We inspect girth welds on large pipe and vessels, and need a motorised crawler that carries an ultrasonic probe round the weld and moves it to and fro across the scan path.
Our crews work outdoors in gloves and repair their own equipment between jobs.

1. Work: 720 to 4,000 mm outside diameter, lying level, carbon or austenitic steel. The crawler stands on one side of the weld and must also run overhead.
2. On the smallest size, at least 240 degrees of weld in one setting, and the rest after one re-setting.
3. Travel at 50 mm/s or faster. Probe stroke at least 70 mm, at 60 mm/s. Both positions read in steps of 0.1 mm or finer.
4. It takes our 5 MHz angle probe: body 11 mm square, two M2.5 screws 16.6 mm apart, 45 degree shear wave in steel. Probe and shoe weigh up to 0.5 kg and must ride over 3 mm steps.
5. At most 200 mm overall along the pipe's axis.
6. At most 6.5 kg, rigged for the smallest pipe. Whatever it is carried by, and whatever is worked by hand, takes 150 N.
7. One person moves it from weld to weld on one pipe size without tools. It needs a place for a safety lanyard.
8. With the power cut, it stays where it is.
9. It connects to our control unit: 24 V, 45 W continuous, 5 V, 0.3 A for signals, two sealed 12-pin M14 connectors, a size 00 coaxial lead, and couplant water at 1 bar in a 6 mm hose. Protection IP65.
10. 20 a year, at about EUR 9,000 each to make. Wearing parts should come from catalogues.
11. The maker is a general engineering firm with machining, sheet metal, welding and printing, and with outside suppliers for castings, mouldings, forgings, springs, electronics and finishing.

# The design

**Holding on to any pipe, overhead too**

Magnetic wheels would be simplest, but they don't hold on austenitic steel. A rigid guide ring would work, but for 4,000 mm pipe even a 30 x 8 mm aluminium section weighs 12.6 m x 240 mm² x 2.7 g/cm³ = 8.2 kg, more than the whole machine may. A toothed strap for the same pipe weighs about 1.4 kg and rolls up. I choose a T10 strap, 25 mm wide, in polyurethane with steel cords.

The strap lies still on the pipe. At the carriage it passes under a roller, climbs round a toothed pulley, runs along the top and comes down the same way. Its tension presses four free wheels on the pipe, and the pipe between the rollers is left bare, so the probe can cross the strap's line.

The 4,000 mm pipe is the worst for grip, because the strap leaves it at only 19 degrees. I set 450 to 600 N. Near the ends of the travel the strap lifts the tensioner, which costs an estimated 110 N and leaves 340 N. The wheels then get 2 x 340 x sin 19° = about 220 N, against 51 N for a carriage of 5.2 kg.

The 720 mm pipe is the worst for wheel load. The strap leaves at 51 degrees, so each wheel carries about (2 x 600 x sin 51° + 51) / (4 x cos 24°) = 270 N. That load acts 10 mm outside the plate on a 6 mm axle end: 2,700 N mm / 21.1 mm³ = 128 MPa, against a yield of at least 500 MPa for hardened and tempered 420 stainless. At the feet, the plates clear this pipe by 4 mm, enough for the 3 mm steps.

**Driving on the strap, not on the tyres**

On the side of a 4,000 mm pipe, wet tyres with a friction of 0.2 would give 0.2 x 220 = 44 N. That is less than the weight. So the left pulley drives and walks along the strap's teeth, 160 mm a turn.

A gear motor in line with the pulley would reach 31 + 16 + 97.5 = 144.5 mm from the centre. With 70 mm on the near side that is 214.5 mm, too wide. I lay the motor along the far plate and turn the corner with a stock worm set of 40 to 1.

- Force: 0.2 N m x 40 x 0.45 / 25.5 mm = 141 N. The climb needs 51 N and rolling about 30 N, which leaves some 60 N for the umbilical.
- Speed: 1,100 / 40 rpm x 160 mm = 73 mm/s; I rate it at 60.
- Holding: the lead angle is 3.4 degrees, so the worm locks while its friction stays above 0.055. The unpowered gear motor adds drag. There is no brake.

The right pulley runs free and turns the position encoder, so play in the drive isn't in the reading: 160 mm / 4,096 = 0.04 mm.

**Eighty millimetres across, inside 200**

A lead screw with its motor in line needs 120 mm of rail, 80 mm of motor and 16 mm of shaft, or 216 mm. Instead the second motor lies along the near plate. Mitre gears turn an upright shaft, whose 30-tooth pulley drives a 9 mm belt clamped to a slide on a miniature rail. The pulley gives 90 mm a turn and 0.6 N m x 0.9 / 14.3 mm = 38 N, which I rate at 37. An encoder on the upright shaft reads 0.02 mm steps. Rubber pads end the stroke.

At the far end the shoe's edge stands 62 mm from the centreline, past the axle ends at 54 mm, so it can work close to a weld beside the wheels.

**Keeping the shoe on the pipe**

An arm reaches out from the slide. A spring of 7.3 N/mm, squeezed by 11.5 mm, pushes 13.3 mm above the arm's pivot: 84 N x 13.3 / 95 = 12 N at the shoe. On 4,000 mm pipe the arm sinks by 10 degrees and the force falls to 10 N. Overhead, 0.5 kg takes 5 N of that.

A fork lets the shoe roll and pitch. Its underside runs 3.5 mm above the sole, since at 1.5 mm it would catch on a 3 mm step. The shoe is an acrylic wedge with the probe's face at 36 degrees, which refracts to about 45 degrees in steel. Its 30 degree ramps rise 3.5 mm over 6 mm.

**Closing the loop by hand**

A ratchet would leave the tension to the crew's feel. I use an over-centre lever that pulls through a 20 N/mm spring. The strap can be clamped only by whole 10 mm teeth; a nut turned by hand takes up the rest, and two rings on its stem mark 450 and 600 N. With a ball lock pin drawn, the strap's end slides off two rods and the loop opens without tools. A 22 mm hole in the near plate takes the lanyard.

**Making twenty a year**

Tools for castings or mouldings would be spread over too few machines for the cost aim. Frame, housings and holders are therefore 6061 aluminium, milled or turned, with laser-cut blanks and covers, and nearly all are anodised. Printed plastic housings would be cheaper, but the travel board's driver sheds its heat into the housing wall.

The side plates are 8 mm thick and 46 mm apart. All bearing seats in a plate are bored in one set-up from its inner face, and milled ties and a deck set the spacing. The handle is an 18 mm acetal rod: 150 N x 208 / 4 / 573 mm³ = 14 MPa. It stands 40 mm above the strap, which leaves room for a glove.

Motors, worm set, strap, belt, pulleys, rail, bearings, encoders and connectors are catalogue items, some ordered with a special bore or shaft. Brushed gear motors and a stock worm set serve the cost aim better than servos with precision reducers.

**Water outside, wires inside**

Sealed bearings, a shaft seal, flange sealant and foam gaskets on metal stops keep the couplant out. The motor supply and the 5 V signal supply have separate returns, so motor current doesn't shift the encoders' ground. The control leads, coaxial lead and hose come in one sleeve, gripped by a clip on the far plate. Inside the portal, the probe's lead and hose hang in loops that pay out with the slide and arm.

**Building and servicing**

The carriage builds on the far plate: rollers, ties and axles, then pulley shafts, worm drive and near plate. The leads are plugged in before the covers close. The cross axis is built on the bench. It comes off with five screws, once its control plug and the probe's lead and hose are disconnected. With the belt's jaw undone, three screws from below drop the rail bar for a new belt.

**Check against the brief**

1. 720 to 4,000 mm, overhead: met by calculation for wheels and drive. To be tested: shoe contact overhead, as only about 5 N remains, and the tensioner's stand on large pipe, as its two strap clamps are fixed 16 degrees apart to suit the smallest. If they fail, the arm needs a stiffer spring, and large pipe a tensioner with a flatter angle.
2. 240 degrees: met, 270; the rest after the strap is shifted.
3. Travel 60 mm/s, stroke 80 mm at 70 mm/s, steps of 0.04 and 0.02 mm: met.
4. Probe fit: met. Beam angle: to be tested. 3 mm steps: missed along the travel if they are sharp and run under the wheels too. The fork clears them, but lifting two wheels takes 2 x 270 x tan 32° = 337 N, and the drive gives 141 N; a stronger drive, which larger wheels can only ease, must be worked out, then tested. Missed across it too, since the shoe has ramps at its two ends but none on its sides. Ramps of the same 6 mm there would leave the sole flat for only 26 / 2 - 6 = 7 mm to each side of its middle, and the beam leaves it up to 7.3 mm out. How far shoe and fork must widen is still to be worked out.
5. 200 mm: met, 170.
6. 6.5 kg: met on the estimate of 5.1 kg; a sum of the pieces comes nearer 5.8, so the first unit is weighed. Handle: met, 14 MPa against about 65 for acetal. Tension lever: 150 N at the middle of the knob gives 377 MPa in its 4.4 mm neck; at the knob's tip, 717 MPa nears yield and is to be tested. That yield, 900 MPa, needs quenched and tempered 42CrMo4, which the model doesn't name yet. Plunger, ball lock pin and nut: 150 N to be tested.
7. No tools between welds, lanyard: met. A new pipe size needs a strap cut to length and a hex key. Gloves: to be tested on the 10 mm keys, at 14 mm centres; they may have to grow.
8. Staying put: to be tested, since grease and vibration can lower the worm's friction. If it creeps, the travel motor needs a power-off brake and a longer housing. The motors leave the brake's coil only 45 - 44.4 = 0.6 W, so the travel motor must then run on less current, and its pull on the climb must be checked again.
9. 24 V x (1.5 + 0.35 A) = 44.4 W for the motors alone: 45 W isn't shown until the boards' draw is added, and the motor current may have to come down. Short peaks reach 62 W; can the control unit supply them? 5 V: met, as position encoders and home sensor take 20 + 26 + 10 = 56 mA of 300, which leaves ample room for the motor's own encoder. Connectors, coaxial lead and hose: met. IP65: to be tested.
10. Cost: not costed, and must be before release. Stock drives, laser blanks and the absence of tooling serve it. Wearing parts from catalogues: met for strap, belt, bearings and shaft seal; missed for the tyres and the shoe, which are made to drawing. Stock wheels that carry 270 N must be found; will the buyer accept a shoe made to drawing?
11. Maker: met, with milling, turning and laser cutting in house, and springs, boards and anodising outside.

Two weaknesses stay: the strap's nips at pulleys and rollers are unguarded, and the travel limits exist only in software. Screwed-on covers must keep fingers out of the nips, within the 6.5 - 5.8 = 0.7 kg still in hand. The strap leaves the rollers at 19 degrees on the largest pipe and at 51 on the smallest, so a fixed cover that clears it on the one leaves a gap on the other; a cover that follows the strap is still to be worked out. A switch at each end of the carriage must stop the travel motor before it meets the tensioner, whatever the software does. What it strikes on each pipe size, how its leads enter the sealed housing and how the motor then backs off are still to be worked out.

The model that follows doesn't have the shoe's side ramps, the stronger drive, the covers, the end switches or the stock wheels yet. All five hold up its release, as do all the tests and open sums named above.

design.py (build123d, millimetres) builds the pieces and their assembly, and ends with product, the parts list, where each made piece names the folder of its shop programs. Its other words: bodies: what moves as one, the first standing still; joins: how the copies of a body hold; joints: a tree, each at 0 in the pose drawn; after: joints that move first; stops: copies that meet at the end of a range; loops: pins that close a linkage; couples: gears, screws, belts and cables; springs: their two ends; cables: drawn only; order: each copy with the way it comes from, and how far; show: about six seconds of the product at work; stands: false if it is held, hung or bolted down; mounted: what a wall, door or bench holds; bends: pressed aside as the other moves; in_place: wound, tied or threaded where it sits; yearly: how many are made in a year; spec: the ratings, loads, sizes and flows of such a product; drives: what moves each axis; tools: tool points with their payload. Part 1 of 4:

FILE: design.py
"""A two-axis ultrasonic scanner that drives itself round a girth weld along a tensioned toothed strap."""

import math
from functools import cache

from build123d import *


# The carriage's pieces share one origin: midway between the axles, under the middle of the strap.
# x runs along the travel, y across the weld, z away from the work.

# The work: a ring of the smallest pipe that the scanner is rated for (720 to 4000 mm)
PIPE_D, PIPE_WALL, PIPE_Y = 720, 8, (-80, 100)
PIPE_R = PIPE_D / 2

# Toothed belts: pitch, back and land from the pitch line, half a tooth as (along, depth)
STRAP_W, STRAP = 25, (10, 1, 1, [(1.74, 2.5), (2.65, 0)])  # T10
STRAP_T = 4.5
BELT_W, BELT = 9, (3, 0.8, 0.38, [(0.35, 1.15), (0.85, 0.6), (1.1, 0)])  # HTD 3M

# Portal frame
PLATE_T, INNER = 8, 23
OUTER = INNER + PLATE_T
FRAME_X, LEG_X, FRAME_TOP, BEAM_Z, FOOT_Z, FRAME_R = 175, 131, 158, 102, -12, 12
# Lightening windows, and pockets in the faces that look to the far side, as spans of x and z
NEAR_WINDOWS, FAR_WINDOWS, POCKET_DEPTH, POCKET_R = [((-100, -12), (118, 151)), ((-122, -44), (108, 134))], [((-76, -12), (118, 150))], 6, 6
LEG_POCKETS = [((-170, -136), (38, 70)), ((-170, -149), (20, 50)), ((136, 170), (38, 70)), ((149, 170), (20, 50)), ((136, 170), (90, 112))]
NEAR_POCKETS = LEG_POCKETS + [((-170, -130), (106, 121)), ((8, 57), (108, 152)), ((40, 78), (108, 121)), ((105, 123), (107, 135))]
FAR_POCKETS = LEG_POCKETS + [((-170, -136), (90, 112)), ((-106, -40), (107, 129)), ((-6, 29), (116, 141)), ((6, 29), (116, 151)), ((18, 117), (107, 122)),
                             ((41, 83), (107, 141)), ((41, 58), (107, 151)), ((99, 117), (107, 135))]
ACCESS_AT, ACCESS_D = (91, 129), 22  # also the eye for the safety lanyard
CLIP_HOLES = [(127 + 10 * k, 117) for k in range(5)]
DRAIN_AT, SHAFT_HOLE = (156, 59), 12
UMBILICAL_AT, P_CLIP, P_CLIP_LINER = (-140, 80), (20, 12, 0.8, 18), (1.5, 14.4)  # the clip's bundle, width, band and reach to its screw
TIE_AT, TIE_LEAN, TIE_L, TIE_T, TIE_HOLE, TIE_PITCH = (152, 18), 36, 46, 8, 22, 32
DECK_X, DECK_Z, DECK_NOTCH, DECK_EDGE = (-8, 72), (144, 152), 6, 7
HANGER_X, HANGER_EAR_X, HANGER_TOP, HANGER_T, HANGER_LIP = (-44, 12), (-38, -2), 114, 7, 1.5
HANGER_WINDOWS = [((-38, -26), (-13, 13)), ((-14, 6), (-13, 13))]
EAR_X, EAR_R, EAR_BASE, EAR_GAP, EAR_FOOT, EAR_CROTCH = 108, 11, 27, 14, 21, 200
EAR_SCREW_Z = (151, 141.5)
HANDLE_D, HANDLE_Z = 18, 212

# Wheels and strap rollers
WHEELBASE, WHEEL_D, WHEEL_W, WHEEL_Y, HUB_D, TYRE_CROWN = 305, 40, 16, 41, 33, 1.2
AXLE_D, AXLE_END = 9, 54
HUB_SEAT = (31, 12)  # the tyre's bead lies between the hub's two rims
SPACER_D, SPACER_L, WHEEL_SPACER_L = 8.6, 4, 2
ROLLER_AT, ROLLER_D, ROLLER_FLANGE, ROLLER_SOCKET = (156, 80), 50, 54, 3  # 50 is the least that the strap's back may run on
ROLLER_RECESS = (26, 46, 13)  # from, to, depth
SLEEVE_PLAY = 0.2  # at each sleeve on a roller's axle, so that the plates seat on the ties
FACE_W, FLANGE_T = 27, 1.5
PULLEY_AT, PULLEY_TEETH, PULLEY_FLANGE, PULLEY_HUB, PULLEY_BORE = (140, 136.5), 16, 54, (24, 7), 12
PULLEY_R = PULLEY_TEETH * STRAP[0] / (2 * math.pi)
KEY_B, KEY_L, KEY_SEAT = 4, 16, 2.5  # DIN 6885

# Sealed stainless ball bearings: bore, outside, width, outside of the inner ring
B608, B686, B696, B6900 = (8, 22, 7, 12.5), (6, 13, 5, 8.2), (6, 15, 5, 8.9), (10, 22, 6, 13.8)

# Travel drive: planetary gear motor, Oldham coupling, then a stock worm set of 40 to 1
MODULE, WHEEL_TEETH, WORM_D, WORM_L, WORM_HUB, BACKLASH = 1, 40, 17, 20, (14, 13), 0.12
WORM_WHEEL_W, WORM_WHEEL_RIM, WORM_WHEEL_HUB, WHEEL_KEY = 8, 43, (18, 8), (3, 12, 1.8)  # DIN 6885: width, length, seat
WORM_LEAD, WORM_WHEEL_D = math.pi * MODULE, WHEEL_TEETH * MODULE
WORM_Y, WORM_Z = 52, PULLEY_AT[1] - (WORM_WHEEL_D + WORM_D) / 2
WORM_BORE, WORM_COLLAR, COUPLING_BORE = 20, (11, 3), 15
COUPLING_D, COUPLING_HUB, COUPLING_DISC, COUPLING_TENON = 12.7, 6, 4.6, (3, 1.6)
SEAL, SEAL_CARRIER, PLATE_BORE = (14, 24, 7), (45, 8, 1.5), 19  # the carrier's diameter, length and pilot
# Gear motors: diameter, gearbox, can, encoder, shaft, its flat, its length, boss, boss height, bolt circle, thread depth
TRAVEL_MOTOR = (36, 26.5, 57, 14, 6, 5.5, 16, 22, 2.5, 28, 7)
CROSS_MOTOR = (28, 33, 38, 0, 6, 5.5, 16, 16, 2, 22, 5)
MOTOR_TAIL, MOTOR_TAG, MOTOR_TAG_R = (9, 2), (0.5, 2.5, 6), 9.1  # rear bearing and solder tags of a motor without encoder

# Gearbox and drive housing, outside the far plate
WALL, COVER_T, GASKET_T, GASKET_GAP = 3, 2, 2, 1.4  # the foam is squeezed by 30%
STOP_D, SOCKET_WALL, SEAL_WASHER = {2.5: 4, 3: 4.4}, 7.5, (4.5, 7, 1)
GEARBOX_X, GEARBOX_STEP, GEARBOX_Y, GEARBOX_Z, BAY_Z = (-203, -108), -173, 70, (91, 161), 129  # one flat lid over bay and worm wheel
WHEEL_ROOM, WHEEL_ROOM_Y, GREASE_WINDOW, PILOT, PILOT_H = 44, 60, (22, 14, 8), 27, 2
GEARBOX_POCKETS = {OUTER: ((-162, -119), (94, 111), 8.5), GEARBOX_Y: ((-163, -112), (94, 133), -5.5)}  # on each side: x, z, depth
WORM_CAP_D, WORM_CAP_T, WORM_CAP_PCD = 33, 3, 27.5
PASSAGE_AT, PASSAGE_D, PLUG_SLOT = (65, 139), 7, 28  # the slot passes a twelve-way JST PH plug
MAIN_SOCKET_Z = 150
DRIVE_Y, DRIVE_FLOOR, TRAVEL_MOTOR_X, DRIVE_ROOM_X = 72.2, 2.5, -93, -99
BOX_X, BOX_Z = (14, 56), (117, 189)
WING_X, WING_Y, WING_TOP, WING_FLOOR = -42, 50, 167, 6
HUMP_X, HUMP_TOP, MOTOR_BAY_X, MOTOR_BAY_Z, SUMP = -72, 146, 32, (87, 130), (-48, 82)
GLAND_AT, LAMP_AT, FAR_KEYS_AT = (42, 175), (46, 52), (31, 53)
KEYPAD, KEY_D, KEYPAD_HOLE = (32, 18, 0.8), 10, 6.5
BOARD, BOARD_HOLES, BOARD_LIFT = (38, 28, 1.6), [(-15.5, -10.5), (15.5, 10.5)], 3
CURRENT_LIMIT = {"Travel board": 1.9, "Cross board": 0.7}  # amperes
BOARD_PLUGS = {"control": (3, -10, 0), "motor": (5, 10, 180), "keys": (-15.5, 1, 270), "sensor": (15.5, 0, 90)}  # x, y, turn
BRIDGE_AT, GAP_PAD = (-6.5, 8), (10, 10, 3.5)  # the motor's bridge driver, and the pad that leads its heat into the housing
SOCKET_FLANGE, SOCKET_PITCH, SOCKET_HOLE = 20, 15, 12.5
SOCKET_KEYS = {"Main socket": 20, "Near socket": 140}  # degrees; neither takes the other's plug

# Position encoder on the free pulley
BARREL_D, BARREL_L, BARREL_FLANGE, BARREL_PCD, CAP_L, CAP_GLAND_LEAN = 28, 25, 42, 35, 16, 38
ENCODER_D, ENCODER_Z, MAGNET, MAGNET_GAP = 20, (1.5, 16.5), (6, 3), 0.5
CAP_SPIGOT, CAP_RING, CAP_GROOVE = (22, 8), (20.5, 1), (22.2, 23.6)  # the O-ring is squeezed by 25%
CAP_SCREW_Z, CAP_SCREW_ANGLES, CAP_DOG = 19.4, (75, 195), (3, 5)

# Cross axis
CROSS_X, CROSS_Y, CROSS_TOP, CROSS_T, CROSS_PLATE_X, CROSS_PLATE_Y, CROSS_PLATE_R = -20, -51, 86, 6, (-40, 8), (-70, 93), (6, 19)
CROSS_WINDOW = ((-33, 1), (14, 46))
BELT_TEETH, CROSS_TEETH = 119, 30
CROSS_R = CROSS_TEETH * BELT[0] / (2 * math.pi)
IDLER_Y = CROSS_Y + (BELT_TEETH - CROSS_TEETH) * BELT[0] / 2
CROSS_HUB, CROSS_FACE, CROSS_FLANGE = (20, 7.5), 10.3, (32, 1.2)
CROSS_PULLEY_Z = CROSS_TOP - CROSS_T - 0.5
BELT_Z = CROSS_PULLEY_Z - CROSS_HUB[1] - CROSS_FLANGE[1] - CROSS_FACE / 2
BAR_W, BAR_Y, BAR_Z, BAR_R, HANGER_SCREW_Y = 28, (-67, 100), (53, 58), (10, 13), 9
WEB_W, WEB_POSTS, WEB_SCREW_X, WEB_SCREW_Y, WEB_SCREW_SINK = 18, [(-33, -20), (-7, 8), (47, 63)], -15, (-26, 0, 55), 2
IDLER_SLOT, IDLER_BEARING_Z, STUD_D, STUD_FLATS = (14, 7.2, 3), -4, 12, 10
RAIL_X, RAIL_Y, RAIL_L, RAIL_PITCH, RAIL_H, RUNNER_L, RUNNER_H, RUNNER_HOLES = -24, 12, 120, 20, 6.5, 39.9, 10, (15, 16)  # miniature rail 9
STROKE, BUFFER, BUFFER_LUG_T = 80, (20, 9, 2), 6
SENSOR_AT, SENSOR_GAP, SENSOR_L, SENSOR_PLUG = (3, -38), 0.7, 25, (6.5, 16.5, 4.5)  # the plug's diameter, length and thread
LOBE_R, LOBE_Z, CARRIER_FLANGE, CARRIER_PITCH, CARRIER_SPIGOT, CARRIER_PILOT = 16, (100, 126), 35, 28, (24, 6), (20, 5)
MITRE_Z, MITRE_TEETH, MITRE_BACK, MITRE_FACE, MITRE_HUB, MITRE_ROOM = 126, 20, 18, 4, 14, 23
MITRE_BOX_X, MITRE_BOX_EDGE, LEAD_HOLE_AT = (-40, -14), 6, (-41, 141.5)
MITRE_ROOM_DEPTH, MITRE_ROOF = 14.5, 122.5
CROSS_ENCODER, CROSS_MAGNET, CROSS_MAGNET_GAP, WIRE_WAY_D, WIRE_WAY_Z = (8, 3), (4, 4), 1, 4, 142.5  # over the upright shaft, past the gears' backlash

# Near housing
NEAR_Y, NEAR_FLOOR, BACK_T = CROSS_Y - LOBE_R, 1.8, 3
BOARD_BOSS_Y, BOARD_BOSS_D = -60, 7
NEAR_X, NEAR_BOTTOM, NEAR_LEG, CROSS_MOTOR_X = -170, 106, (-66, 87), -44
SNOUT_FOOT, SNOUT_RISE, SNOUT_Y = -127, 24, -59
NEAR_KEYS_AT, BACK_TAB_X, BACK_TAB_Z = (-70, -47), 7, 94
WATER_X, WATER_Z, WATER_T, WATER_PORT_X = (59, 78), (124, 142), 11, 72

# Probe slide, arm and gimbal
SLIDE_Y, SLIDE_W, SLIDE_X, SLIDE_Z, BRIDGE_Z, FLAG = -18, 24.4, (-44, -8.5), 29.5, (47, 52), (6, 76.5, 79)
SLIDE_TOP = BAR_Z[0] - RUNNER_H
JAW_W, JAW_T, JAW_SCREW_Z, CHEEK_T = 16, 4, 74, 3
PIVOT_AT, PIVOT_R, ARM_W, ARM_TOP, ARM_STEP, ARM_BOTTOM, ARM_PIN_HEAD = (1, 23), 6, 20.4, 47, (31, 42), 17, (12, 4)
ARM_SHIM, WAVE_WASHER = (5, 10, 0.2), (5.2, 10, 0.15, 0.6)  # DIN 988; bore, outside, sheet and height as fitted, 1.1 when free
LIFT_UP, LIFT_DOWN = 8, 13  # on work of 4000 mm the arm sinks by 10 degrees
ARM_SPRING, ARM_SPRING_Z, ARM_SPRING_X = (8, 1.4, 16, 44), 36.3, (-34, -1.5)  # outside, wire, coils, free length
SPRING_PLUG, CHEEK_DOWEL, CHEEK_DOWEL_SPOTS = (10, 10), (2.5, 6), [(-12, 39.5), (-22, 32.5)]
CHEEK_HOLE, CHEEK_SLOT_L = CHEEK_DOWEL[0] + 0.02, 3.1
PROBE_ANGLE, PROBE_Y = 15, -21
STEM_D, STEM_U, ROLL_H, PITCH_H, FORK_HUB, PRONG_T, PRONG_R = 10, (-56, -34.2), 10, 7, (-34, -25), 4, 3.5  # the fork's underside clears steps of 3 mm
STEM_TAIL, STEM_FLAT, FORK_LIP, ROLL_SCREW, PITCH_STOP_R = (6, 10), 3.5, 4, (6, 10.25), 8
PIVOT_SCREW, DOG_D, PIVOT_PLAY, FORK_PLAY = (4, 6), {3: 2, 4: 2.5}, 0.01, 0.3  # play on each side of the wedge: at the dog point, at the prong
WEDGE, WEDGE_FLAT, WEDGE_ANGLE, WEDGE_PORT = (34, 26, 19), 14, 36, (8, 3)  # 36 degrees in acrylic gives 45 degree shear waves in steel
WEDGE_RAMP, WEDGE_BEVEL = (6, 30), (3, 60)  # length and slope at each end: under it, for steps to 3 mm, and on top, to clear the roll pivot
ABSORBER, ABSORBER_AT, WEAR_PIN, WEAR_PIN_AT, SOLE_GROOVE = (11, 4.4), (7.8, 2.5), (2, 2.5), (7, 11), (16, 3.5, 0.6)
PROBE, PROBE_PITCH, WEDGE_THREAD = (11, 11, 11), 16.6, 11
ROLL_SWING, PITCH_SWING = (-10, 10), (-28, 10)  # on work of 4000 mm the wedge tilts back by 22 degrees
BARB_BORE = 2.4

# Tensioner: a lever draws the strap's two ends together through a spring, and goes past centre.
# The frame and the draw block each have their origin on the surface of the work, under their strap clamp.
TENSIONER_ANGLE, DRAW_ANGLE = -75, 16
CLAMP_L, CLAMP_W, CLAMP_TEETH, CLAMP_SCREW_AT = 74, 42, 7, (15, 17)
TUNNEL, PAD_Z, CLAMP_GAP, CLAMP_TOP = (27, 5), 10.5, 1.8, 16  # the strap's back is squeezed by 0.2
GROOVE = (5.5, 2.7, 20)  # T10: mouth, depth, slope of the flanks
# The strap leaves over a shoe and under a flared lip, each with its start, radius and angle; its least radius is 24 on the teeth and 25 on the back
SHOE, SHOE_RELIEF, FLARE, FLARE_W = (33, 30, -24), (39.7, 5.6, 4), (41, 25, 18), 34  # the relief for the eighth tooth: place, width, depth
CHEEK_Y, YOKE_Y, TRUNNION = (21, 26.5), (14.2, 20.8), (28, 12)
LEVER_AT, CRANK_R, LEVER_SWING, LEVER_PIN_D, HUB_R = (51, 33.5), 22, 120, 6, 7.5
BRIDGE_X, BRIDGE_TOP, BRIDGE_T, CATCH_AT, LEVER_STOP_R = (-46, -32), 32, 12, (-16, 7), 14  # from the lever's pivot
LEVER_D, LEVER_L, LEVER_SEAT, LEVER_ROOT, KNOB = 6, 60, 8, (9, 32), (14, 22, 38)
GUIDE_D, GUIDE_Y, GUIDE_Z, GUIDE_LUG, GUIDE_SOCKET, DRAW_RANGE = 8, 26, 17.5, (10, 14), 20, (-25, 15)
EYE_AT, EYE_BOLT = (20, 33), (14, 7, 100)  # DIN 444 M6: eye, its width, length
HITCH_PIN, HITCH_BALL, HITCH_SHOULDER, HITCH_HANDLE = (6, 20, 7), (2.2, 7), (10, 2), (32, 12, 13)  # ball lock pin: diameter, grip, tip; a ball, and across both
# Outside, wire, coils and free length give 20 N/mm: 40 N against the clip, 500 N as set, 700 N against the nut's shoulder, a whole tooth further on
STRAP_SPRING, STRAP_SPRING_L = (27, 4, 9.25, 90), (88, 65, 55)
GAUGE_L = (67.5, 60)  # the spring at 450 N and at 600 N, the least and the most to set
NUT_HEAD, NUT_GUIDE, NUT_STEM, NUT_THREAD, NUT_WASHER, STEM_BUSH = (28, 10), 18, 10, 25, (20, 28, 1), (18, 10)
CATCH, CATCH_HOLE = (8, 15, 4, 4), 5  # index plunger: thread, its length, pin, travel; it only backs up the toggle, so its hole is wide

# Screw threads: pitch and clearance hole
PITCH = {2.5: 0.45, 3: 0.5, 4: 0.7, 5: 0.8, 6: 1, 10: 1.5}
CLEAR = {2.5: 2.9, 3: 3.4, 4: 4.5, 5: 5.5, 6: 6.6}
LEAD_IN, PRESS, BOND, DOWEL_PRESS = 0.4, 0.012, 0.03, 0.02  # bearing seats: M7 where the ring is pressed, H7 where it slips in, else play for retaining compound

NEAR, FAR, LEFT, RIGHT, UP, DOWN = (0, -1, 0), (0, 1, 0), (-1, 0, 0), (1, 0, 0), (0, 0, 1), (0, 0, -1)
TO_NEAR, TO_FAR, TO_LEFT, TO_RIGHT, TO_DOWN = Rot(90, 0, 0), Rot(-90, 0, 0), Rot(0, -90, 0), Rot(0, 90, 0), Rot(180, 0, 0)
SINKING, RISING = (Align.CENTER, Align.CENTER, Align.MAX), (Align.CENTER, Align.CENTER, Align.MIN)


def facing(way, *points):
    """Places on a face that looks that way."""
    return [Location(Plane(point, z_dir=way)) for point in points]


def on_side(y, spots, way):
    return facing(way, *[(x, y, z) for x, z in spots])


def deeper(places, by):
    return [place * Pos(0, 0, -by) for place in places]


def mirrored(*spots):
    return [(side * x, z) for side in (-1, 1) for x, z in spots]


def square(pitch):
    return [Pos(a * pitch / 2, b * pitch / 2) for a in (-1, 1) for b in (-1, 1)]


def ring(pcd, count, start=0):
    return [Rot(0, 0, start + 360 * k / count) * Pos(pcd / 2, 0) for k in range(count)]


def polar(r, degrees):
    return Vector(r, 0).rotate(Axis.Z, degrees)


def drop_of(length, degrees):
    return length * math.tan(math.radians(degrees))


def mid(span):
    return (span[0] + span[1]) / 2


def size(span):
    return span[1] - span[0]


# Where the groups stand
AXLE_DROP = math.sqrt((PIPE_R + WHEEL_D / 2) ** 2 - (WHEELBASE / 2) ** 2)
PIPE_AXIS = Pos(0, 0, PIPE_R + STRAP_T)
CARRIAGE = PIPE_AXIS * Pos(0, 0, AXLE_DROP)
SOLE = Pos(0, PROBE_Y, -AXLE_DROP) * Rot(0, PROBE_ANGLE, 0) * Pos(0, 0, PIPE_R)
TIES = [Rot(0, 0, turn) * Pos(TIE_AT[0], 0, TIE_AT[1]) * Rot(0, TIE_LEAN, 0) for turn in (180, 0)]
WHEELS = [Pos(x * WHEELBASE / 2, 0, 0) * way for x in (-1, 1) for way in (TO_NEAR, TO_FAR)]
ROLLERS = [Pos(x, 0, z) * TO_FAR for x, z in mirrored(ROLLER_AT)]
DRIVE_AXIS, IDLER_AXIS = [Pos(x, 0, z) * TO_FAR for x, z in mirrored(PULLEY_AT)]
WORM_AXIS = Pos(-PULLEY_AT[0], WORM_Y, WORM_Z) * TO_LEFT
TRAVEL_MOTOR_FACE = Pos(TRAVEL_MOTOR_X, WORM_Y, WORM_Z) * TO_LEFT
WORM_CAP = Pos(GEARBOX_STEP, WORM_Y, WORM_Z) * TO_LEFT
BARREL = IDLER_AXIS * Pos(0, 0, OUTER)
CAP_TURN = Rot(0, 0, -90 - CAP_GLAND_LEAN)
CAP = BARREL * CAP_TURN
CAP_PORT = Pos(BARREL_D / 2 - 1, 0, BARREL_L + CAP_L / 2 - 1) * TO_RIGHT
ENCODER_SCREW, *CAP_SCREWS = [Rot(0, 0, turn) * Pos(BARREL_D / 2, 0, z) * TO_RIGHT for turn, z in zip((mid(CAP_SCREW_ANGLES), *CAP_SCREW_ANGLES), (mid(ENCODER_Z), CAP_SCREW_Z, CAP_SCREW_Z))]
UMBILICAL = Location(Plane((UMBILICAL_AT[0], OUTER, UMBILICAL_AT[1]), x_dir=UP, z_dir=FAR))
CARRIER = Pos(CROSS_X, CROSS_Y, CROSS_TOP)
MITRE_APEX = Pos(CROSS_X, CROSS_Y, MITRE_Z)
ROOF = Pos(CROSS_X, CROSS_Y, MITRE_ROOF)
CROSS_MOTOR_FACE = Pos(CROSS_MOTOR_X, CROSS_Y, MITRE_Z) * TO_RIGHT
IDLER = Pos(CROSS_X, IDLER_Y, BELT_Z)
RAIL = Pos(RAIL_X, RAIL_Y, BAR_Z[0]) * Rot(0, 0, 90) * TO_DOWN
RUNNER = Pos(0, SLIDE_Y - RAIL_Y) * RAIL
ARM_PIN = Pos(PIVOT_AT[0], SLIDE_Y, PIVOT_AT[1]) * TO_FAR
NOSE = SOLE * Pos(STEM_U[0], 0, ROLL_H) * TO_RIGHT
SLOPE = Pos(0, -WEDGE_FLAT / 2, WEDGE[2] - (WEDGE[1] - WEDGE_FLAT) / 2 * math.tan(math.radians(WEDGE_ANGLE))) * Rot(WEDGE_ANGLE, 0, 0)
NEAR_RIM = -OUTER - BACK_T - GASKET_GAP
SNOUT_TIP = (SNOUT_FOOT - SNOUT_RISE, FRAME_TOP + SNOUT_RISE)
SNOUT_HEEL = (NEAR_X, SNOUT_TIP[1] + NEAR_X - SNOUT_TIP[0])
SOCKETS = [Pos(GEARBOX_X[0], WORM_Y, MAIN_SOCKET_Z) * TO_LEFT,
           Pos((SNOUT_TIP[0] + NEAR_X) / 2, (SNOUT_Y + NEAR_RIM) / 2, (SNOUT_TIP[1] + SNOUT_HEEL[1]) / 2) * Rot(0, -45, 0)]
BOARDS = [Pos(-12, WING_Y + WING_FLOOR + BOARD_LIFT, 146) * TO_FAR * Rot(0, 0, 180), Pos(-146.5, BOARD_BOSS_Y + BOARD_LIFT, 135) * TO_FAR * Rot(0, 0, 270)]
KEYPADS = [Pos(*FAR_KEYS_AT, BOX_Z[1]) * Rot(0, 0, 90), Pos(*NEAR_KEYS_AT, FRAME_TOP)]
BELT_BACK_X = CROSS_X + CROSS_R + BELT[1]
TENSIONER = PIPE_AXIS * Rot(0, TENSIONER_ANGLE, 0) * Pos(0, 0, PIPE_R)
DRAW = Pos(0, 0, -PIPE_R) * Rot(0, DRAW_ANGLE, 0) * Pos(0, 0, PIPE_R)
CLAMPS = [Rot(0, 0, 180), DRAW]
YOKE = Pos(LEVER_AT[0], 0, LEVER_AT[1])
LEVER = YOKE * Pos(mid(BRIDGE_X), 0, BRIDGE_TOP - BRIDGE_T)
CRANK_PIN, EYE = YOKE * Pos(-CRANK_R, 0), DRAW * Pos(EYE_AT[0], 0, EYE_AT[1])
DRAW_ROD = Location(Plane(CRANK_PIN.position, x_dir=FAR, z_dir=CRANK_PIN.position - EYE.position))
NUT = DRAW_ROD * Pos(0, 0, TRUNNION[1] / 2 + STRAP_SPRING_L[1])
GUIDE_X = [DRAW_RANGE[0] - CLAMP_L / 2 - 1, DRAW_RANGE[1] + CLAMP_L / 2 + 1]
GUIDES = [DRAW * Pos(GUIDE_X[0], y * GUIDE_Y, GUIDE_Z) * TO_RIGHT for y in (-1, 1)]
GUIDE_BUSHES = [place for way in (LEFT, RIGHT) for place in facing(way, *[(way[0] * CLAMP_L / 2, y * GUIDE_Y, GUIDE_Z) for y in (-1, 1)])]

# Where the screws sit: each place is the seat of a head, and looks away from the thread
EAR_SPOTS = mirrored(*[(EAR_X, z) for z in EAR_SCREW_Z])
DECK_SPOTS = [(DECK_X[0] + DECK_EDGE, mid(DECK_Z)), (DECK_X[1] - DECK_EDGE, mid(DECK_Z))]
HANGER_SPOTS = [(HANGER_EAR_X[0] + 6, HANGER_TOP - 6), (HANGER_EAR_X[1] - 6, HANGER_TOP - 6)]
TIE_SPOTS = [((p := (tie * Pos(x * TIE_PITCH / 2, 0)).position).X, p.Z) for tie in TIES for x in (-1, 1)]
FRAME_SPOTS = EAR_SPOTS + DECK_SPOTS + HANGER_SPOTS + TIE_SPOTS + mirrored(ROLLER_AT)
GEARBOX_SCREWS = on_side(INNER, [(GEARBOX_STEP + 4.5, 150), (GEARBOX_STEP + 5, 118), (GEARBOX_X[1] - 5, 119), (GEARBOX_X[1] - 5, 108)], NEAR)
LID_SCREWS = facing(UP, *[(x, y, GEARBOX_Z[1] + GASKET_GAP + COVER_T) for x in (GEARBOX_X[0] + 3.5, GEARBOX_STEP + 13, GEARBOX_X[1] - 4.5) for y in (OUTER + 4, GEARBOX_Y - 3.5)])
WORM_CAP_SCREWS = [WORM_CAP * place * Pos(0, 0, WORM_CAP_T) for place in ring(WORM_CAP_PCD, 3)]
TRAVEL_MOTOR_SCREWS = [TRAVEL_MOTOR_FACE * place * Pos(0, 0, 3.5) for place in ring(TRAVEL_MOTOR[9], 4, 45)]
HOUSING_HOLES = on_side(OUTER + DRIVE_FLOOR, [(-89, 135), (12, 110), (35, 138)], FAR)
COVER_SPOTS = [(-103.5, 86.5), (-103.5, 129), (-77.5, 140.5), (-52, 85.5), (28.5, 90.5), (51.5, 121.5), (51.5, 184.5), (18.5, 184.5), (13.6, 163.8), (-37.5, 162.5), (-38.5, 133.5)]
COVER_SCREWS = on_side(DRIVE_Y + GASKET_GAP + COVER_T, COVER_SPOTS, FAR)
SOCKET_SCREWS = [[socket * place * Pos(0, 0, 2) for place in square(SOCKET_PITCH)] for socket in SOCKETS]
BOARD_SCREWS = [[board * Pos(x, y, BOARD[2]) for x, y in BOARD_HOLES] for board in BOARDS]
BARREL_SCREWS = [place * Pos(0, 0, 3) for place in ring(BARREL_PCD, 3, 90)]
CARRIER_SCREWS = [place * Pos(0, 0, 3) for place in square(CARRIER_PITCH)]
WEB_SCREWS = facing(DOWN, *[(WEB_SCREW_X, y, BAR_Z[0] + WEB_SCREW_SINK) for y in WEB_SCREW_Y])
BEAM_SCREWS = facing(UP, *[(CROSS_X, y, CROSS_TOP + HANGER_T) for y in (-HANGER_SCREW_Y, HANGER_SCREW_Y)])
RAIL_HOLES = [Pos((k + 0.5) * RAIL_PITCH - RAIL_L / 2, 0) for k in range(RAIL_L // RAIL_PITCH)]
BUFFERS = [Pos(RAIL_X, RAIL_Y + way[1] * RAIL_L / 2, BAR_Z[0] - BUFFER[1] / 2) * turn for way, turn in ((NEAR, TO_NEAR), (FAR, TO_FAR))]
RUNNER_SPOTS = [Pos(a * RUNNER_HOLES[1] / 2, b * RUNNER_HOLES[0] / 2) for a in (-1, 1) for b in (-1, 1)]
SLIDE_SCREWS = [RUNNER * place * Pos(0, 0, BAR_Z[0] - SLIDE_Z) for place in RUNNER_SPOTS]
JAW_SCREWS = facing(RIGHT, *[(BELT_BACK_X + JAW_T, SLIDE_Y + y, JAW_SCREW_Z) for y in (-4.5, 4.5)])
CHEEK_SPOTS = [(RAIL_X, SLIDE_TOP - 4.5), (SLIDE_X[1] - 3.5, SLIDE_Z + 3.5)]
CHEEK_SCREWS = [place for way in (NEAR, FAR) for place in on_side(SLIDE_Y + way[1] * (SLIDE_W / 2 + CHEEK_T), CHEEK_SPOTS, way)]
CHEEK_DOWELS = [place for way in (NEAR, FAR) for place in on_side(SLIDE_Y + way[1] * SLIDE_W / 2, CHEEK_DOWEL_SPOTS, way)]
CROSS_MOTOR_SCREWS = [CROSS_MOTOR_FACE * place * Pos(0, 0, 5.5) for place in ring(CROSS_MOTOR[9], 4, 45)]
MITRE_BOX_SCREWS = facing(RIGHT, *[(MITRE_BOX_X[1] - 2, CROSS_Y + y, 148.5) for y in (-8, 8)])
LOBE_SCREW, BREATHER = facing(RIGHT, (CROSS_X + LOBE_R, CROSS_Y, LOBE_Z[0] + 3.5), (CROSS_X + LOBE_R - 1, CROSS_Y, LOBE_Z[1] - 8))
LEAD_PORT = Pos(MITRE_BOX_X[1], *LEAD_HOLE_AT) * TO_RIGHT
WIRE_WAY = Pos(MITRE_BOX_X[0], CROSS_Y, WIRE_WAY_Z)
NEAR_SPOTS = [(-46, 153.5), (-100, 153.5), (-138, 162.5), (-165.5, 140), (-151, 110), (-53, 91.5)]
NEAR_SCREWS = on_side(-OUTER, NEAR_SPOTS, FAR)
BACK_SCREWS = on_side(-OUTER - BACK_T, [(1, 129), (-138, BACK_TAB_Z + 6), (-164, BACK_TAB_Z + 6)], NEAR)
WATER_SCREWS = on_side(-OUTER - WATER_T, [(WATER_X[0] + 4, WATER_Z[0] + 4.5), (WATER_X[0] + 4, WATER_Z[1] - 4.5)], NEAR)
WATER_PORTS = [Pos(WATER_PORT_X, -OUTER - WATER_T / 2, z) * way for z, way in zip(WATER_Z, (TO_DOWN, Rot()))]
PROBE_SCREWS = [SLOPE * Pos(x * PROBE_PITCH / 2, 0, 3) for x in (-1, 1)]
GIMBAL_SCREWS = [Pos(0, 0, PITCH_H) * way * Pos(0, 0, WEDGE[1] / 2) for way in (TO_NEAR, TO_FAR)]
PITCH_STOP = Pos(-PITCH_STOP_R, 0) * GIMBAL_SCREWS[1]
CLAMP_SCREWS = facing(UP, *[(x * CLAMP_SCREW_AT[0], y * CLAMP_SCREW_AT[1], CLAMP_TOP) for x in (-1, 1) for y in (-1, 1)])


def side(y):
    """The plane of a side view (x, z); it extrudes toward the near side."""
    return Plane.XZ.offset(-y)


def rounded(*corners):
    """A face through corners (x, y) or (x, y, radius)."""
    face = Face(Wire.make_polygon([corner[:2] for corner in corners]))
    for x, y, r in [corner for corner in corners if len(corner) > 2]:
        face = face.fillet_2d(r, [face.vertices().sort_by_distance((x, y))[0]])
    return face


def oblong(xs, ys, *r):
    return rounded(*[(xs[a], ys[b], *r) for a, b in ((0, 0), (1, 0), (1, 1), (0, 1))])


def hollow(room, bosses, boss_r, cutter_r):
    """What a cutter reaches of a room, between the bosses for a cover's screws."""
    face = room.cut(*[Pos(spot) * Face(Wire.make_circle(boss_r)) for spot in bosses]).faces().sort_by(SortBy.AREA)[-1]
    return Face(face.outer_wire().offset_2d(-cutter_r).offset_2d(cutter_r))


def bend(x, z, r, degrees):
    """The corners of an edge that runs level to x, z and then bends up through an angle, or down if that is negative."""
    leg = drop_of(r, abs(degrees) / 2)
    return [(x + leg, z, r), tuple(Vector(x + leg, z) + polar(leg + 0.5, degrees))[:2]]


def section(*corners):
    """Half the section of a round piece, through corners (radius, z)."""
    return Plane.XZ * rounded(*corners)


def stepped(z, *steps, lead=LEAD_IN):
    """Half the section of a shaft from z through steps (diameter, z of its end), with a chamfer on every outer corner."""
    corners, radii = [(0, z)], [0] + [d / 2 for d, _ in steps] + [0]
    for (_, end), before, r, after in zip(steps, radii, radii[1:], radii[2:]):
        rise, fall = min(lead, r - before), min(lead, r - after)
        corners += [(r - rise, z), (r, z + rise)] if rise > 0 else [(r, z)]
        corners += [(r, end - fall), (r - fall, end)] if fall > 0 else [(r, end)]
        z = end
    return section(*dict.fromkeys((round(r, 4), round(z, 4)) for r, z in corners + [(0, z)]))


def drilled(places, d, depth):
    with Locations(*places):
        Cylinder(d / 2, depth, align=SINKING, mode=Mode.SUBTRACT)


def flared(places, d, rim):
    with Locations(*places):
        Cone(d / 2 - 0.1, rim / 2, (rim - d) / 2 + 0.1, align=SINKING, mode=Mode.SUBTRACT)


def bored(places, d, depth):
    """A seat with its lead-in."""
    drilled(places, d, depth)
    flared(places, d, d + 2 * LEAD_IN)


def tapped(places, m, depth, pitch=None):
    """A blind thread, with three pitches of core hole under it."""
    pitch = pitch or PITCH[m]
    drilled(places, m - pitch, depth + 3 * pitch)
    drilled(places, m, depth)


def countersunk(places, m, depth):
    drilled(places, CLEAR[m], depth)
    flared(places, CLEAR[m], 2.24 * m)


def ends(z0, z1):
    return [Pos(0, 0, z0) * TO_DOWN, Pos(0, 0, z1)]


# Belts


def wraps(wheels, first=None, last=None):
    """A pitch line, clockwise over wheels (x, y, radius; negative on the belt's back): for each, where the wrap starts and its angle.
    An open belt starts and ends at the angles first and last."""
    pairs = list(zip(wheels, wheels[1:] + wheels[:1]))[:None if first is None else -1]
    runs = [math.atan2(b[1] - a[1], b[0] - a[0]) + math.acos((a[2] - b[2]) / math.dist(a[:2], b[:2])) for a, b in pairs]
    runs = runs[-1:] + runs if first is None else [math.radians(first), *runs, math.radians(last)]
    return [(x, y, r, a, -((a - b) % math.tau) if r > 0 else (b - a) % math.tau) for (x, y, r), a, b in zip(wheels, runs, runs[1:])]


def on_wrap(wrap, part, out=0):
    x, y, r, start, angle = wrap
    return Vector(x, y) + polar(r + out, math.degrees(start + part * angle))


def stretches(path):
    """The length of each wrap, and of the straight run after it."""
    return [(abs(a[2] * a[4]), (on_wrap(b, 0) - on_wrap(a, 1)).length) for a, b in zip(path, path[1:] + path[:1])]


def belt_face(path, form, phase=0, closed=True):
    """The side view of a toothed belt, with the middle of a tooth phase along it."""
    pitch, back, land, tooth = form
    lengths = stretches(path)

    def point(s, out):
        for wrap, after, (arc, run) in zip(path, path[1:] + path[:1], lengths):
            if s <= arc:
                return on_wrap(wrap, s / arc, out)
            if s <= arc + run:
                return on_wrap(wrap, 1, out) + (on_wrap(after, 0, out) - on_wrap(wrap, 1, out)) * ((s - arc) / run)
            s -= arc + run

    total = sum(map(sum, lengths)) - (0 if closed else lengths[-1][1])
    middles = [s for k in range(int(total / pitch) + 1) if tooth[-1][0] < (s := phase % pitch + k * pitch) < total - tooth[-1][0]]
    teeth = [point(s + u, -land - depth) for s in middles for u, depth in [(-u, depth) for u, depth in tooth[::-1]] + tooth]
    edges = [Edge.make_three_point_arc(*[on_wrap(wrap, part, back) for part in (0, 0.5, 1)]) for wrap in path]
    edges += [Edge.make_line(on_wrap(a, 1, back), on_wrap(b, 0, back)) for a, b in zip(path, path[1:] + path[:closed])]
    if closed:
        return Face(Wire(edges), [Wire.make_polygon(teeth)])
    inside = [on_wrap(path[0], 0, back), on_wrap(path[0], 0, -land), *teeth, on_wrap(path[-1], 1, -land), on_wrap(path[-1], 1, back)]
    return Face(Wire(edges + Wire.make_polygon(inside, close=False).edges()))


STRAP_R = PIPE_R + STRAP_T - STRAP[1]
STRAP_PATH = wraps([(0, -AXLE_DROP, STRAP_R), (-ROLLER_AT[0], ROLLER_AT[1], -ROLLER_D / 2 - STRAP[1]), (-PULLEY_AT[0], PULLEY_AT[1], PULLEY_R),
                    (*PULLEY_AT, PULLEY_R), (*ROLLER_AT, -ROLLER_D / 2 - STRAP[1])])
STRAP_PHASE = sum(map(sum, stretches(STRAP_PATH)[:2])) + stretches(STRAP_PATH)[2][0]  # a tooth lies on top of the drive pulley


# Frame


def side_plate(way, windows, pockets):
    """What both side plates share; way is the one their outer face looks."""
    outer, inner, back = way[1] * OUTER, way[1] * INNER, (0, -way[1], 0)
    with BuildPart() as plate:
        with BuildSketch(side(max(outer, inner))):
            add(rounded(*[(x * end, z, r) for end in (1, -1) for x, z, r in [(LEG_X, BEAM_Z, FRAME_R), (LEG_X, FOOT_Z, FRAME_R), (FRAME_X, FOOT_Z, 16), (FRAME_X, FRAME_TOP, FRAME_R)][::end]]))
            add([oblong(*window, 8) for window in windows], mode=Mode.SUBTRACT)
        extrude(amount=PLATE_T)
        with BuildSketch(side(max(outer, inner))):
            add([oblong(*pocket, POCKET_R) for pocket in pockets])
        extrude(amount=POCKET_DEPTH, mode=Mode.SUBTRACT)
        countersunk(on_side(outer, FRAME_SPOTS, way), 4, PLATE_T)
        bored(on_side(inner, mirrored((WHEELBASE / 2, 0)), back), B696[0], PLATE_T)
        bored(on_side(inner, mirrored(ROLLER_AT), back), B608[0], ROLLER_SOCKET)
        bored(on_side(inner, mirrored(PULLEY_AT), back), B6900[1], B6900[2])
        drilled(on_side(inner, mirrored(PULLEY_AT), back), PLATE_BORE, B6900[2] + 0.5 if way is NEAR else PLATE_T)
    return plate.part


def make_near_plate():
    """The holes that stay open are chamfered for the hand, and the lanyard's eye on both faces."""
    with BuildPart() as plate:
        add(side_plate(NEAR, NEAR_WINDOWS, NEAR_POCKETS))
        bored(on_side(-OUTER, mirrored(PULLEY_AT), NEAR), SHAFT_HOLE, PLATE_T)
        bored(on_side(-OUTER, [ACCESS_AT], NEAR) + on_side(-INNER, [ACCESS_AT], FAR), ACCESS_D, PLATE_T / 2)
        bored(on_side(-OUTER, CLIP_HOLES, NEAR), 3, PLATE_T)
        drilled(deeper(WATER_SCREWS, WATER_T), 3, PLATE_T)
        drilled(deeper(BACK_SCREWS, BACK_T), 4, PLATE_T)
        bored(on_side(-OUTER, mirrored(DRAIN_AT), NEAR), CLEAR[4], PLATE_T)
    return plate.part


def make_far_plate():
    with BuildPart() as plate:
        add(side_plate(FAR, FAR_WINDOWS, FAR_POCKETS))
        drilled(GEARBOX_SCREWS, CLEAR[4], PLATE_T)
        drilled(deeper(HOUSING_HOLES, DRIVE_FLOOR), 4, PLATE_T)
        drilled([BARREL * place for place in deeper(BARREL_SCREWS, 3)], 3, PLATE_T)
        drilled(on_side(OUTER, [ACCESS_AT], FAR), 7, PLATE_T)  # M7 x 0.5 for a 00-series coaxial socket
        drilled([UMBILICAL], 5, PLATE_T)
    return plate.part


def between_plates(spots):
    return on_side(-INNER, spots, NEAR) + on_side(INNER, spots, FAR)


def make_tie():
    with BuildPart() as tie:
        Box(TIE_L, 2 * INNER, TIE_T)
        Hole(TIE_HOLE / 2)
        tapped(between_plates(mirrored((TIE_PITCH / 2, 0))), 4, 9)
    return tie.part


def make_deck():
    with BuildPart() as deck:
        with BuildSketch(Plane.XY.offset(DECK_Z[0])):
            add(oblong(DECK_X, (-INNER, INNER)))
            with Locations((mid(DECK_X), -INNER), (mid(DECK_X), INNER)):
                RectangleRounded(size(DECK_X) - 4 * DECK_EDGE, 2 * DECK_NOTCH, 4, mode=Mode.SUBTRACT)
            with Locations((mid(DECK_X), 0)):
                SlotOverall(size(DECK_X) - 2 * DECK_EDGE - 6, 20, mode=Mode.SUBTRACT)
        extrude(amount=size(DECK_Z))
        tapped(between_plates(DECK_SPOTS), 4, 9)
    return deck.part


def make_hanger():
    """Carries the cross beam under the portal; its groove keeps the beam square to the travel."""
    with BuildPart() as hanger:
        with BuildSketch(Plane.XY.offset(CROSS_TOP - HANGER_LIP)):
            add(oblong(HANGER_X, (-INNER, INNER)))
            add([oblong(*window, 5.5) for window in HANGER_WINDOWS], mode=Mode.SUBTRACT)
        extrude(amount=HANGER_T + HANGER_LIP)
        with BuildSketch(Plane.XY.offset(CROSS_TOP + HANGER_T)):
            add([oblong(HANGER_EAR_X, (y * INNER, y * (INNER - PLATE_T))) for y in (-1, 1)])
        extrude(amount=HANGER_TOP - CROSS_TOP - HANGER_T)
        with Locations((mid(CROSS_PLATE_X), 0, CROSS_TOP)):
            Box(size(CROSS_PLATE_X) + 0.1, 2 * INNER, HANGER_LIP, align=SINKING, mode=Mode.SUBTRACT)
        drilled(between_plates(HANGER_SPOTS), 4, PLATE_T)
        drilled(BEAM_SCREWS, CLEAR[4], HANGER_T)
    return hanger.part


def make_ear():
    """An A-frame over the strap, its feet between the plates and its shoulders over them."""
    foot, reach = FRAME_TOP - EAR_FOOT, math.hypot(EAR_BASE, HANDLE_Z - FRAME_TOP)
    apex = FRAME_TOP + EAR_BASE * math.tan(math.atan2(HANDLE_Z - FRAME_TOP, EAR_BASE) + math.asin(EAR_R / reach))
    half = [(EAR_BASE, FRAME_TOP + 0.1), (INNER, FRAME_TOP + 0.1), (INNER, foot), (EAR_GAP, foot), (EAR_GAP, FRAME_TOP + 4)]
    with BuildPart() as ear:
        with BuildSketch(Plane.YZ):
            add(rounded((0, apex, EAR_R), *half, (0, EAR_CROTCH + 6, 4), *[(-y, z) for y, z in half[::-1]]))
        extrude(amount=PLATE_T / 2, both=True)
        countersunk(facing(RIGHT, (PLATE_T / 2, 0, HANDLE_Z)), 5, PLATE_T)
        drilled(between_plates([(0, z) for z in EAR_SCREW_Z]), 4, INNER - EAR_GAP)
    return ear.part


def make_handle():
    half = EAR_X - PLATE_T / 2
    with BuildPart() as handle:
        revolve(stepped(-half, (HANDLE_D, half), lead=0.6))
        tapped(ends(-half, half), 5, 14)
    return handle.part


# Wheels, rollers and pulley shafts

WHEEL_SEAT = OUTER + 2 * (WHEEL_SPACER_L + B696[2])


def make_axle():
    half = [(AXLE_D, INNER), (5.99, WHEEL_SEAT + 0.6), (3.8, WHEEL_SEAT + 2.2), (5, AXLE_END)]  # bearing seats g6, M5 ends with their reliefs
    with BuildPart() as axle:
        revolve(stepped(-AXLE_END, *[(d, -z) for (d, _), (_, z) in zip(half[:0:-1], half[-2::-1])], *half))
    return axle.part


def sleeve(bore, d, length, lead=0.2):
    with BuildPart() as piece:
        revolve(stepped(0, (d, length), lead=lead))
        drilled([Pos(0, 0, length)], bore, length)
    return piece.part


def make_spacer():
    return sleeve(B696[0] + 0.1, SPACER_D, SPACER_L)


def make_wheel_spacer():
    return sleeve(B696[0] + 0.1, SPACER_D, WHEEL_SPACER_L)


def make_wheel_hub():
    """The web between its two bearings keeps it on the axle, however the plastic creeps."""
    rim = HUB_SEAT[1] / 2 + 0.1
    with BuildPart() as hub:
        revolve(stepped(-WHEEL_W / 2, (HUB_D, -rim), (HUB_SEAT[0], rim), (HUB_D, WHEEL_W / 2), lead=0.3))
        inner, outer = ends(-WHEEL_W / 2, WHEEL_W / 2)
        bored([inner], B696[1] - 0.04, B696[2] + 0.05)
        bored([outer], B696[1] - 0.04, WHEEL_W - B696[2] - WHEEL_SPACER_L + 0.05)
        drilled([inner], 12, WHEEL_W)
    return hub.part


def make_tyre():
    """Crowned, and stretched over the rims of its hub."""
    r, bore, half, bead, seat = WHEEL_D / 2, HUB_D / 2 - 0.5, WHEEL_W / 2, HUB_SEAT[0] / 2 - 0.5, HUB_SEAT[1] / 2
    with BuildPart() as tyre:
        with BuildSketch(Plane.XZ):
            with BuildLine():
                Polyline((r - TYRE_CROWN, -half), (bore, -half), (bore, -seat), (bead, -seat), (bead, seat), (bore, seat), (bore, half), (r - TYRE_CROWN, half))
                ThreePointArc((r - TYRE_CROWN, half), (r, 0), (r - TYRE_CROWN, -half))
            make_face()
        revolve()
    return tyre.part


ROLLER_HALF = FACE_W / 2 + FLANGE_T
SLEEVE_L = INNER - ROLLER_HALF


def make_roller():
    with BuildPart() as roller:
        revolve(stepped(-ROLLER_HALF, (ROLLER_FLANGE, -FACE_W / 2), (ROLLER_D, FACE_W / 2), (ROLLER_FLANGE, ROLLER_HALF)))
        bored(ends(-ROLLER_HALF, ROLLER_HALF), B608[1] - PRESS, B608[2])
        drilled([Pos(0, 0, ROLLER_HALF)], 19, 2 * ROLLER_HALF)
        for face in ends(-ROLLER_HALF, ROLLER_HALF):
            with BuildSketch(Plane(face)):
                Circle(ROLLER_RECESS[1] / 2)
                Circle(ROLLER_RECESS[0] / 2, mode=Mode.SUBTRACT)
            extrude(amount=-ROLLER_RECESS[2], mode=Mode.SUBTRACT)
    return roller.part


def make_roller_axle():
    half = INNER + ROLLER_SOCKET
    with BuildPart() as axle:
        revolve(stepped(-half, (B608[0] - 0.01, half)))
        tapped(ends(-half, half), 4, 12)
    return axle.part


def make_roller_sleeve():
    return sleeve(B608[0] + 0.1, 12, SLEEVE_L - SLEEVE_PLAY)


def key_outline(x, width, length, z=0):
    with BuildSketch(Plane.YZ.offset(x)) as outline:
        with Locations((0, z)):
            SlotOverall(length, width, rotation=90)
    return outline.sketch


def pulley_shaft(end):
    """Only the two journals are k5, so that each bearing is pressed over no more than its own width."""
    journal = INNER + B6900[2]
    with BuildPart() as shaft:
        revolve(stepped(-journal, (B6900[0], 0.05 - INNER), (PULLEY_BORE - 0.02, INNER - 0.05), (B6900[0], journal), (B6900[0] - 0.04, end)))
        extrude(key_outline(PULLEY_BORE / 2 - KEY_SEAT, KEY_B, KEY_L), amount=KEY_SEAT, mode=Mode.SUBTRACT)
    return shaft.part


WHEEL_Z = (WORM_Y - WORM_WHEEL_W / 2 - WORM_WHEEL_HUB[1], WORM_Y + WORM_WHEEL_W / 2)


def make_drive_shaft():
    """Its end screw clamps the worm wheel and the seal's sleeve against the far bearing."""
    (width, length, seat), end = WHEEL_KEY, WHEEL_Z[1] - 0.3
    with BuildPart() as shaft:
        add(pulley_shaft(end))
        extrude(key_outline(B6900[0] / 2 - seat, width, length, mid(WHEEL_Z)), amount=seat, mode=Mode.SUBTRACT)
        tapped([Pos(0, 0, end)], 4, 8)
    return shaft.part


def make_seal_sleeve():
    """The seal's lip runs on it, and meets no keyway or press fit on its way."""
    return sleeve(B6900[0], SEAL[0], WHEEL_Z[0] - INNER - B6900[2], lead=0.8)


def make_seal_carrier():
    """Its pilot sits in the far plate's bore behind the bearing and its rim in the gearbox, which sets the worm's centre distance."""
    d, length, pilot = SEAL_CARRIER
    with BuildPart() as carrier:
        revolve(stepped(-pilot, (PLATE_BORE - 0.02, 0), (d - 0.02, length)))
        bored([Pos(0, 0, length)], SEAL[1], SEAL[2])
        drilled([Pos(0, 0, length)], SEAL[0] + 1, length + pilot)
    return carrier.part


MAGNET_Z = OUTER + ENCODER_Z[0] - MAGNET_GAP - MAGNET[1]


def make_encoder_shaft():
    end = MAGNET_Z + MAGNET[1] - 0.5
    with BuildPart() as shaft:
        add(pulley_shaft(end))
        drilled([Pos(0, 0, end)], MAGNET[0] + 0.1, end - MAGNET_Z)
    return shaft.part


# Travel drive


def along_worm(x):
    return -PULLEY_AT[0] - x


WORM_Z_ENDS, WORM_CAP_Z = (-WORM_L / 2, WORM_L / 2 + WORM_HUB[1]), along_worm(GEARBOX_STEP)

FLOATING_Z = WORM_Z_ENDS[0] - WORM_COLLAR[1] - 1 - B686[2]
FUNNEL_Z = FLOATING_Z + B686[2] + 0.5 - 0.3 * B686[1]  # the point of the drill, whose cone leads the floating bearing into its seat
COUPLING_Z = FLOATING_Z - 1 - COUPLING_HUB - COUPLING_DISC / 2
COUPLING_HUBS = [Pos(0, 0, COUPLING_Z) * way * Pos(0, 0, COUPLING_DISC / 2) for way in (Rot(), TO_DOWN * Rot(0, 0, 90))]
COUPLING_SCREW = Pos(B686[0] / 2, 0, COUPLING_HUB / 2) * TO_RIGHT
WORM_SCREW = Pos(B608[0] / 2, 0, WORM_L / 2 + 5) * TO_RIGHT


def make_gearbox():
    left, right = GEARBOX_X
    with BuildPart() as box:
        with BuildSketch(side(GEARBOX_Y)):
            add(rounded((left, GEARBOX_Z[1]), (left, BAY_Z, 3), (GEARBOX_STEP, BAY_Z, 4.5), (GEARBOX_STEP, GEARBOX_Z[0]), (right, GEARBOX_Z[0]), (right, GEARBOX_Z[1])))
        extrude(amount=GEARBOX_Y - OUTER)
        with BuildSketch(Plane.YZ.offset(right)):
            with Locations((WORM_Y, WORM_Z)):
                RectangleRounded(PILOT - 0.05, PILOT - 0.05, 4)
        extrude(amount=PILOT_H)
        for y, (xs, zs, depth) in GEARBOX_POCKETS.items():
            extrude(side(y) * oblong(xs, zs, POCKET_R), amount=depth, dir=FAR, mode=Mode.SUBTRACT)
        bay, window = gearbox_rooms()
        extrude(Plane.XY.offset(GEARBOX_Z[1]) * bay, amount=GEARBOX_Z[1] - BAY_Z - 4, dir=DOWN, mode=Mode.SUBTRACT)
        extrude(Plane.XY.offset(GEARBOX_Z[1]) * window, amount=GREASE_WINDOW[2], dir=DOWN, mode=Mode.SUBTRACT)
        bored([DRIVE_AXIS * Pos(0, 0, OUTER) * TO_DOWN], SEAL_CARRIER[0], SEAL_CARRIER[1] + 0.1)
        drilled([DRIVE_AXIS * Pos(0, 0, OUTER) * TO_DOWN], WHEEL_ROOM, WHEEL_ROOM_Y - OUTER)
        bored([WORM_CAP], B608[1], WORM_CAP_Z - WORM_Z_ENDS[1])
        revolve(Plane(WORM_AXIS) * section((0, FUNNEL_Z), (WORM_BORE / 2, FUNNEL_Z + 0.3 * WORM_BORE), (WORM_BORE / 2, WORM_CAP_Z), (0, WORM_CAP_Z)), Axis(WORM_AXIS), mode=Mode.SUBTRACT)
        drilled([WORM_CAP], B686[1], right - GEARBOX_STEP)
        drilled(facing(RIGHT, (right + PILOT_H, WORM_Y, WORM_Z)), COUPLING_BORE, FLOATING_Z - 0.5 - along_worm(right + PILOT_H))
        drilled(facing(RIGHT, (right, *PASSAGE_AT)), PASSAGE_D, right - GEARBOX_STEP + 7)
        drilled(SOCKETS[:1], SOCKET_HOLE, SOCKET_WALL)
        tapped(deeper(SOCKET_SCREWS[0], 2), 2.5, 4.8)
        tapped(deeper(GEARBOX_SCREWS, PLATE_T), 4, 9)
        tapped(deeper(LID_SCREWS, COVER_T + GASKET_GAP), 2.5, 6)
        tapped(deeper(WORM_CAP_SCREWS, WORM_CAP_T), 2.5, 6)
    return box.part


def gearbox_rooms():
    """The connector's bay and the window through which the worm wheel is greased, seen from above."""
    (length, width, _), x = GREASE_WINDOW, -PULLEY_AT[0]
    return (oblong((GEARBOX_X[0] + SOCKET_WALL, GEARBOX_STEP), (OUTER + 4, GEARBOX_Y - 4), 5.5),
            oblong((x - length / 2, x + length / 2), (WORM_Y - width / 2, WORM_Y + width / 2), 5.5))


def flat_piece(outline, thickness, spots, hole, windows=()):
    """A cover or gasket, lying on z = 0."""
    with BuildPart() as piece:
        with BuildSketch():
            add(outline)
            for window in windows:
                add(window, mode=Mode.SUBTRACT)
            with Locations(*spots):
                Circle(hole / 2, mode=Mode.SUBTRACT)
        extrude(amount=thickness)
    return piece.part


LID_SPOTS = [tuple(place.position)[:2] for place in LID_SCREWS]


def make_gearbox_lid():
    return flat_piece(oblong(GEARBOX_X, (OUTER + 0.3, GEARBOX_Y), 2), COVER_T, LID_SPOTS, CLEAR[2.5])


def make_lid_gasket():
    return flat_piece(oblong(GEARBOX_X, (OUTER + 0.3, GEARBOX_Y), 2), GASKET_T, LID_SPOTS, STOP_D[2.5], gearbox_rooms())


def make_cover_stop():
    """Lies in a gasket's hole, so that the screw clamps metal and the foam is squeezed no further."""
    return sleeve(2.6, STOP_D[2.5], GASKET_GAP, lead=0)


def make_back_plate_stop():
    return sleeve(3.1, STOP_D[3], GASKET_GAP, lead=0)


def make_worm_shaft():
    """The end screw clamps the worm and the fixed bearing against its collar. The other bearing floats in the gearbox."""
    collar, end = WORM_Z_ENDS[0], WORM_Z_ENDS[1] + B608[2] - 0.3
    with BuildPart() as shaft:
        revolve(stepped(COUPLING_Z + COUPLING_DISC / 2 + 0.2, (B686[0] - 0.02, FLOATING_Z), (B686[0], FLOATING_Z + B686[2]), (B686[3], collar - WORM_COLLAR[1]), (WORM_COLLAR[0], collar), (B608[0] - 0.01, end), lead=0.3))
        with Locations(WORM_SCREW, COUPLING_HUBS[0] * COUPLING_SCREW):  # flats for the set screws
            Box(4, B608[0], 1, mode=Mode.SUBTRACT)
        tapped([Pos(0, 0, end)], 4, 8)
    return shaft.part


def make_worm_cap():
    reach = WORM_CAP_Z - WORM_Z_ENDS[1] - B608[2]
    with BuildPart() as cap:
        revolve(stepped(-reach, (B608[1] - 0.05, 0), (WORM_CAP_D, WORM_CAP_T)))
        drilled(ends(-reach, 0)[:1], 18, reach + 0.8)
        drilled([place * Pos(0, 0, WORM_CAP_T) for place in ring(WORM_CAP_PCD, 3)], CLEAR[2.5], WORM_CAP_T)
    return cap.part


def drive_outline():
    left, (low, high) = GEARBOX_X[1], MOTOR_BAY_Z
    return rounded((left, SUMP[1], 2), (SUMP[0], SUMP[1], 4), (SUMP[0] + 7, low, 6), (MOTOR_BAY_X, low, 4), (MOTOR_BAY_X, BOX_Z[0], 5.5), (BOX_X[1], BOX_Z[0], 5),
                   (BOX_X[1], BOX_Z[1], 2), (BOX_X[0], BOX_Z[1], 2), (BOX_X[0], WING_TOP, 5.5), (WING_X, WING_TOP, 4), (WING_X, high, 5.5),
                   (HUMP_X, high, 5.5), (HUMP_X, HUMP_TOP, 10), (left, HUMP_TOP))


@cache
def drive_room(wing):
    """The room for motor and wiring, with or without the wing that holds the board."""
    left, low, high = DRIVE_ROOM_X, MOTOR_BAY_Z[0] + 2.5, MOTOR_BAY_Z[1] - WALL
    step = [(BOX_X[0] + WALL, WING_TOP - WALL), (WING_X + WALL, WING_TOP - WALL), (WING_X + WALL, high)] if wing else [(BOX_X[0] + WALL, high, 2)]
    room = rounded((left, high + 1), (TRAVEL_MOTOR_X, high + 1, 0.5), (TRAVEL_MOTOR_X, SUMP[1] + WALL), (SUMP[0] - 1, SUMP[1] + WALL), (SUMP[0] + 5, low), (MOTOR_BAY_X - WALL, low), (MOTOR_BAY_X - WALL, BOX_Z[0] + WALL, 3),
                   (BOX_X[1] - 4, BOX_Z[0] + WALL), (BOX_X[1] - 4, BOX_Z[1] - 4), (BOX_X[0] + WALL, BOX_Z[1] - 4), *step,
                   (HUMP_X - WALL, high, 3), (HUMP_X - WALL, HUMP_TOP - WALL), (left, HUMP_TOP - WALL))
    return hollow(room, COVER_SPOTS if wing else COVER_SPOTS[:-2], 4, 5.2)
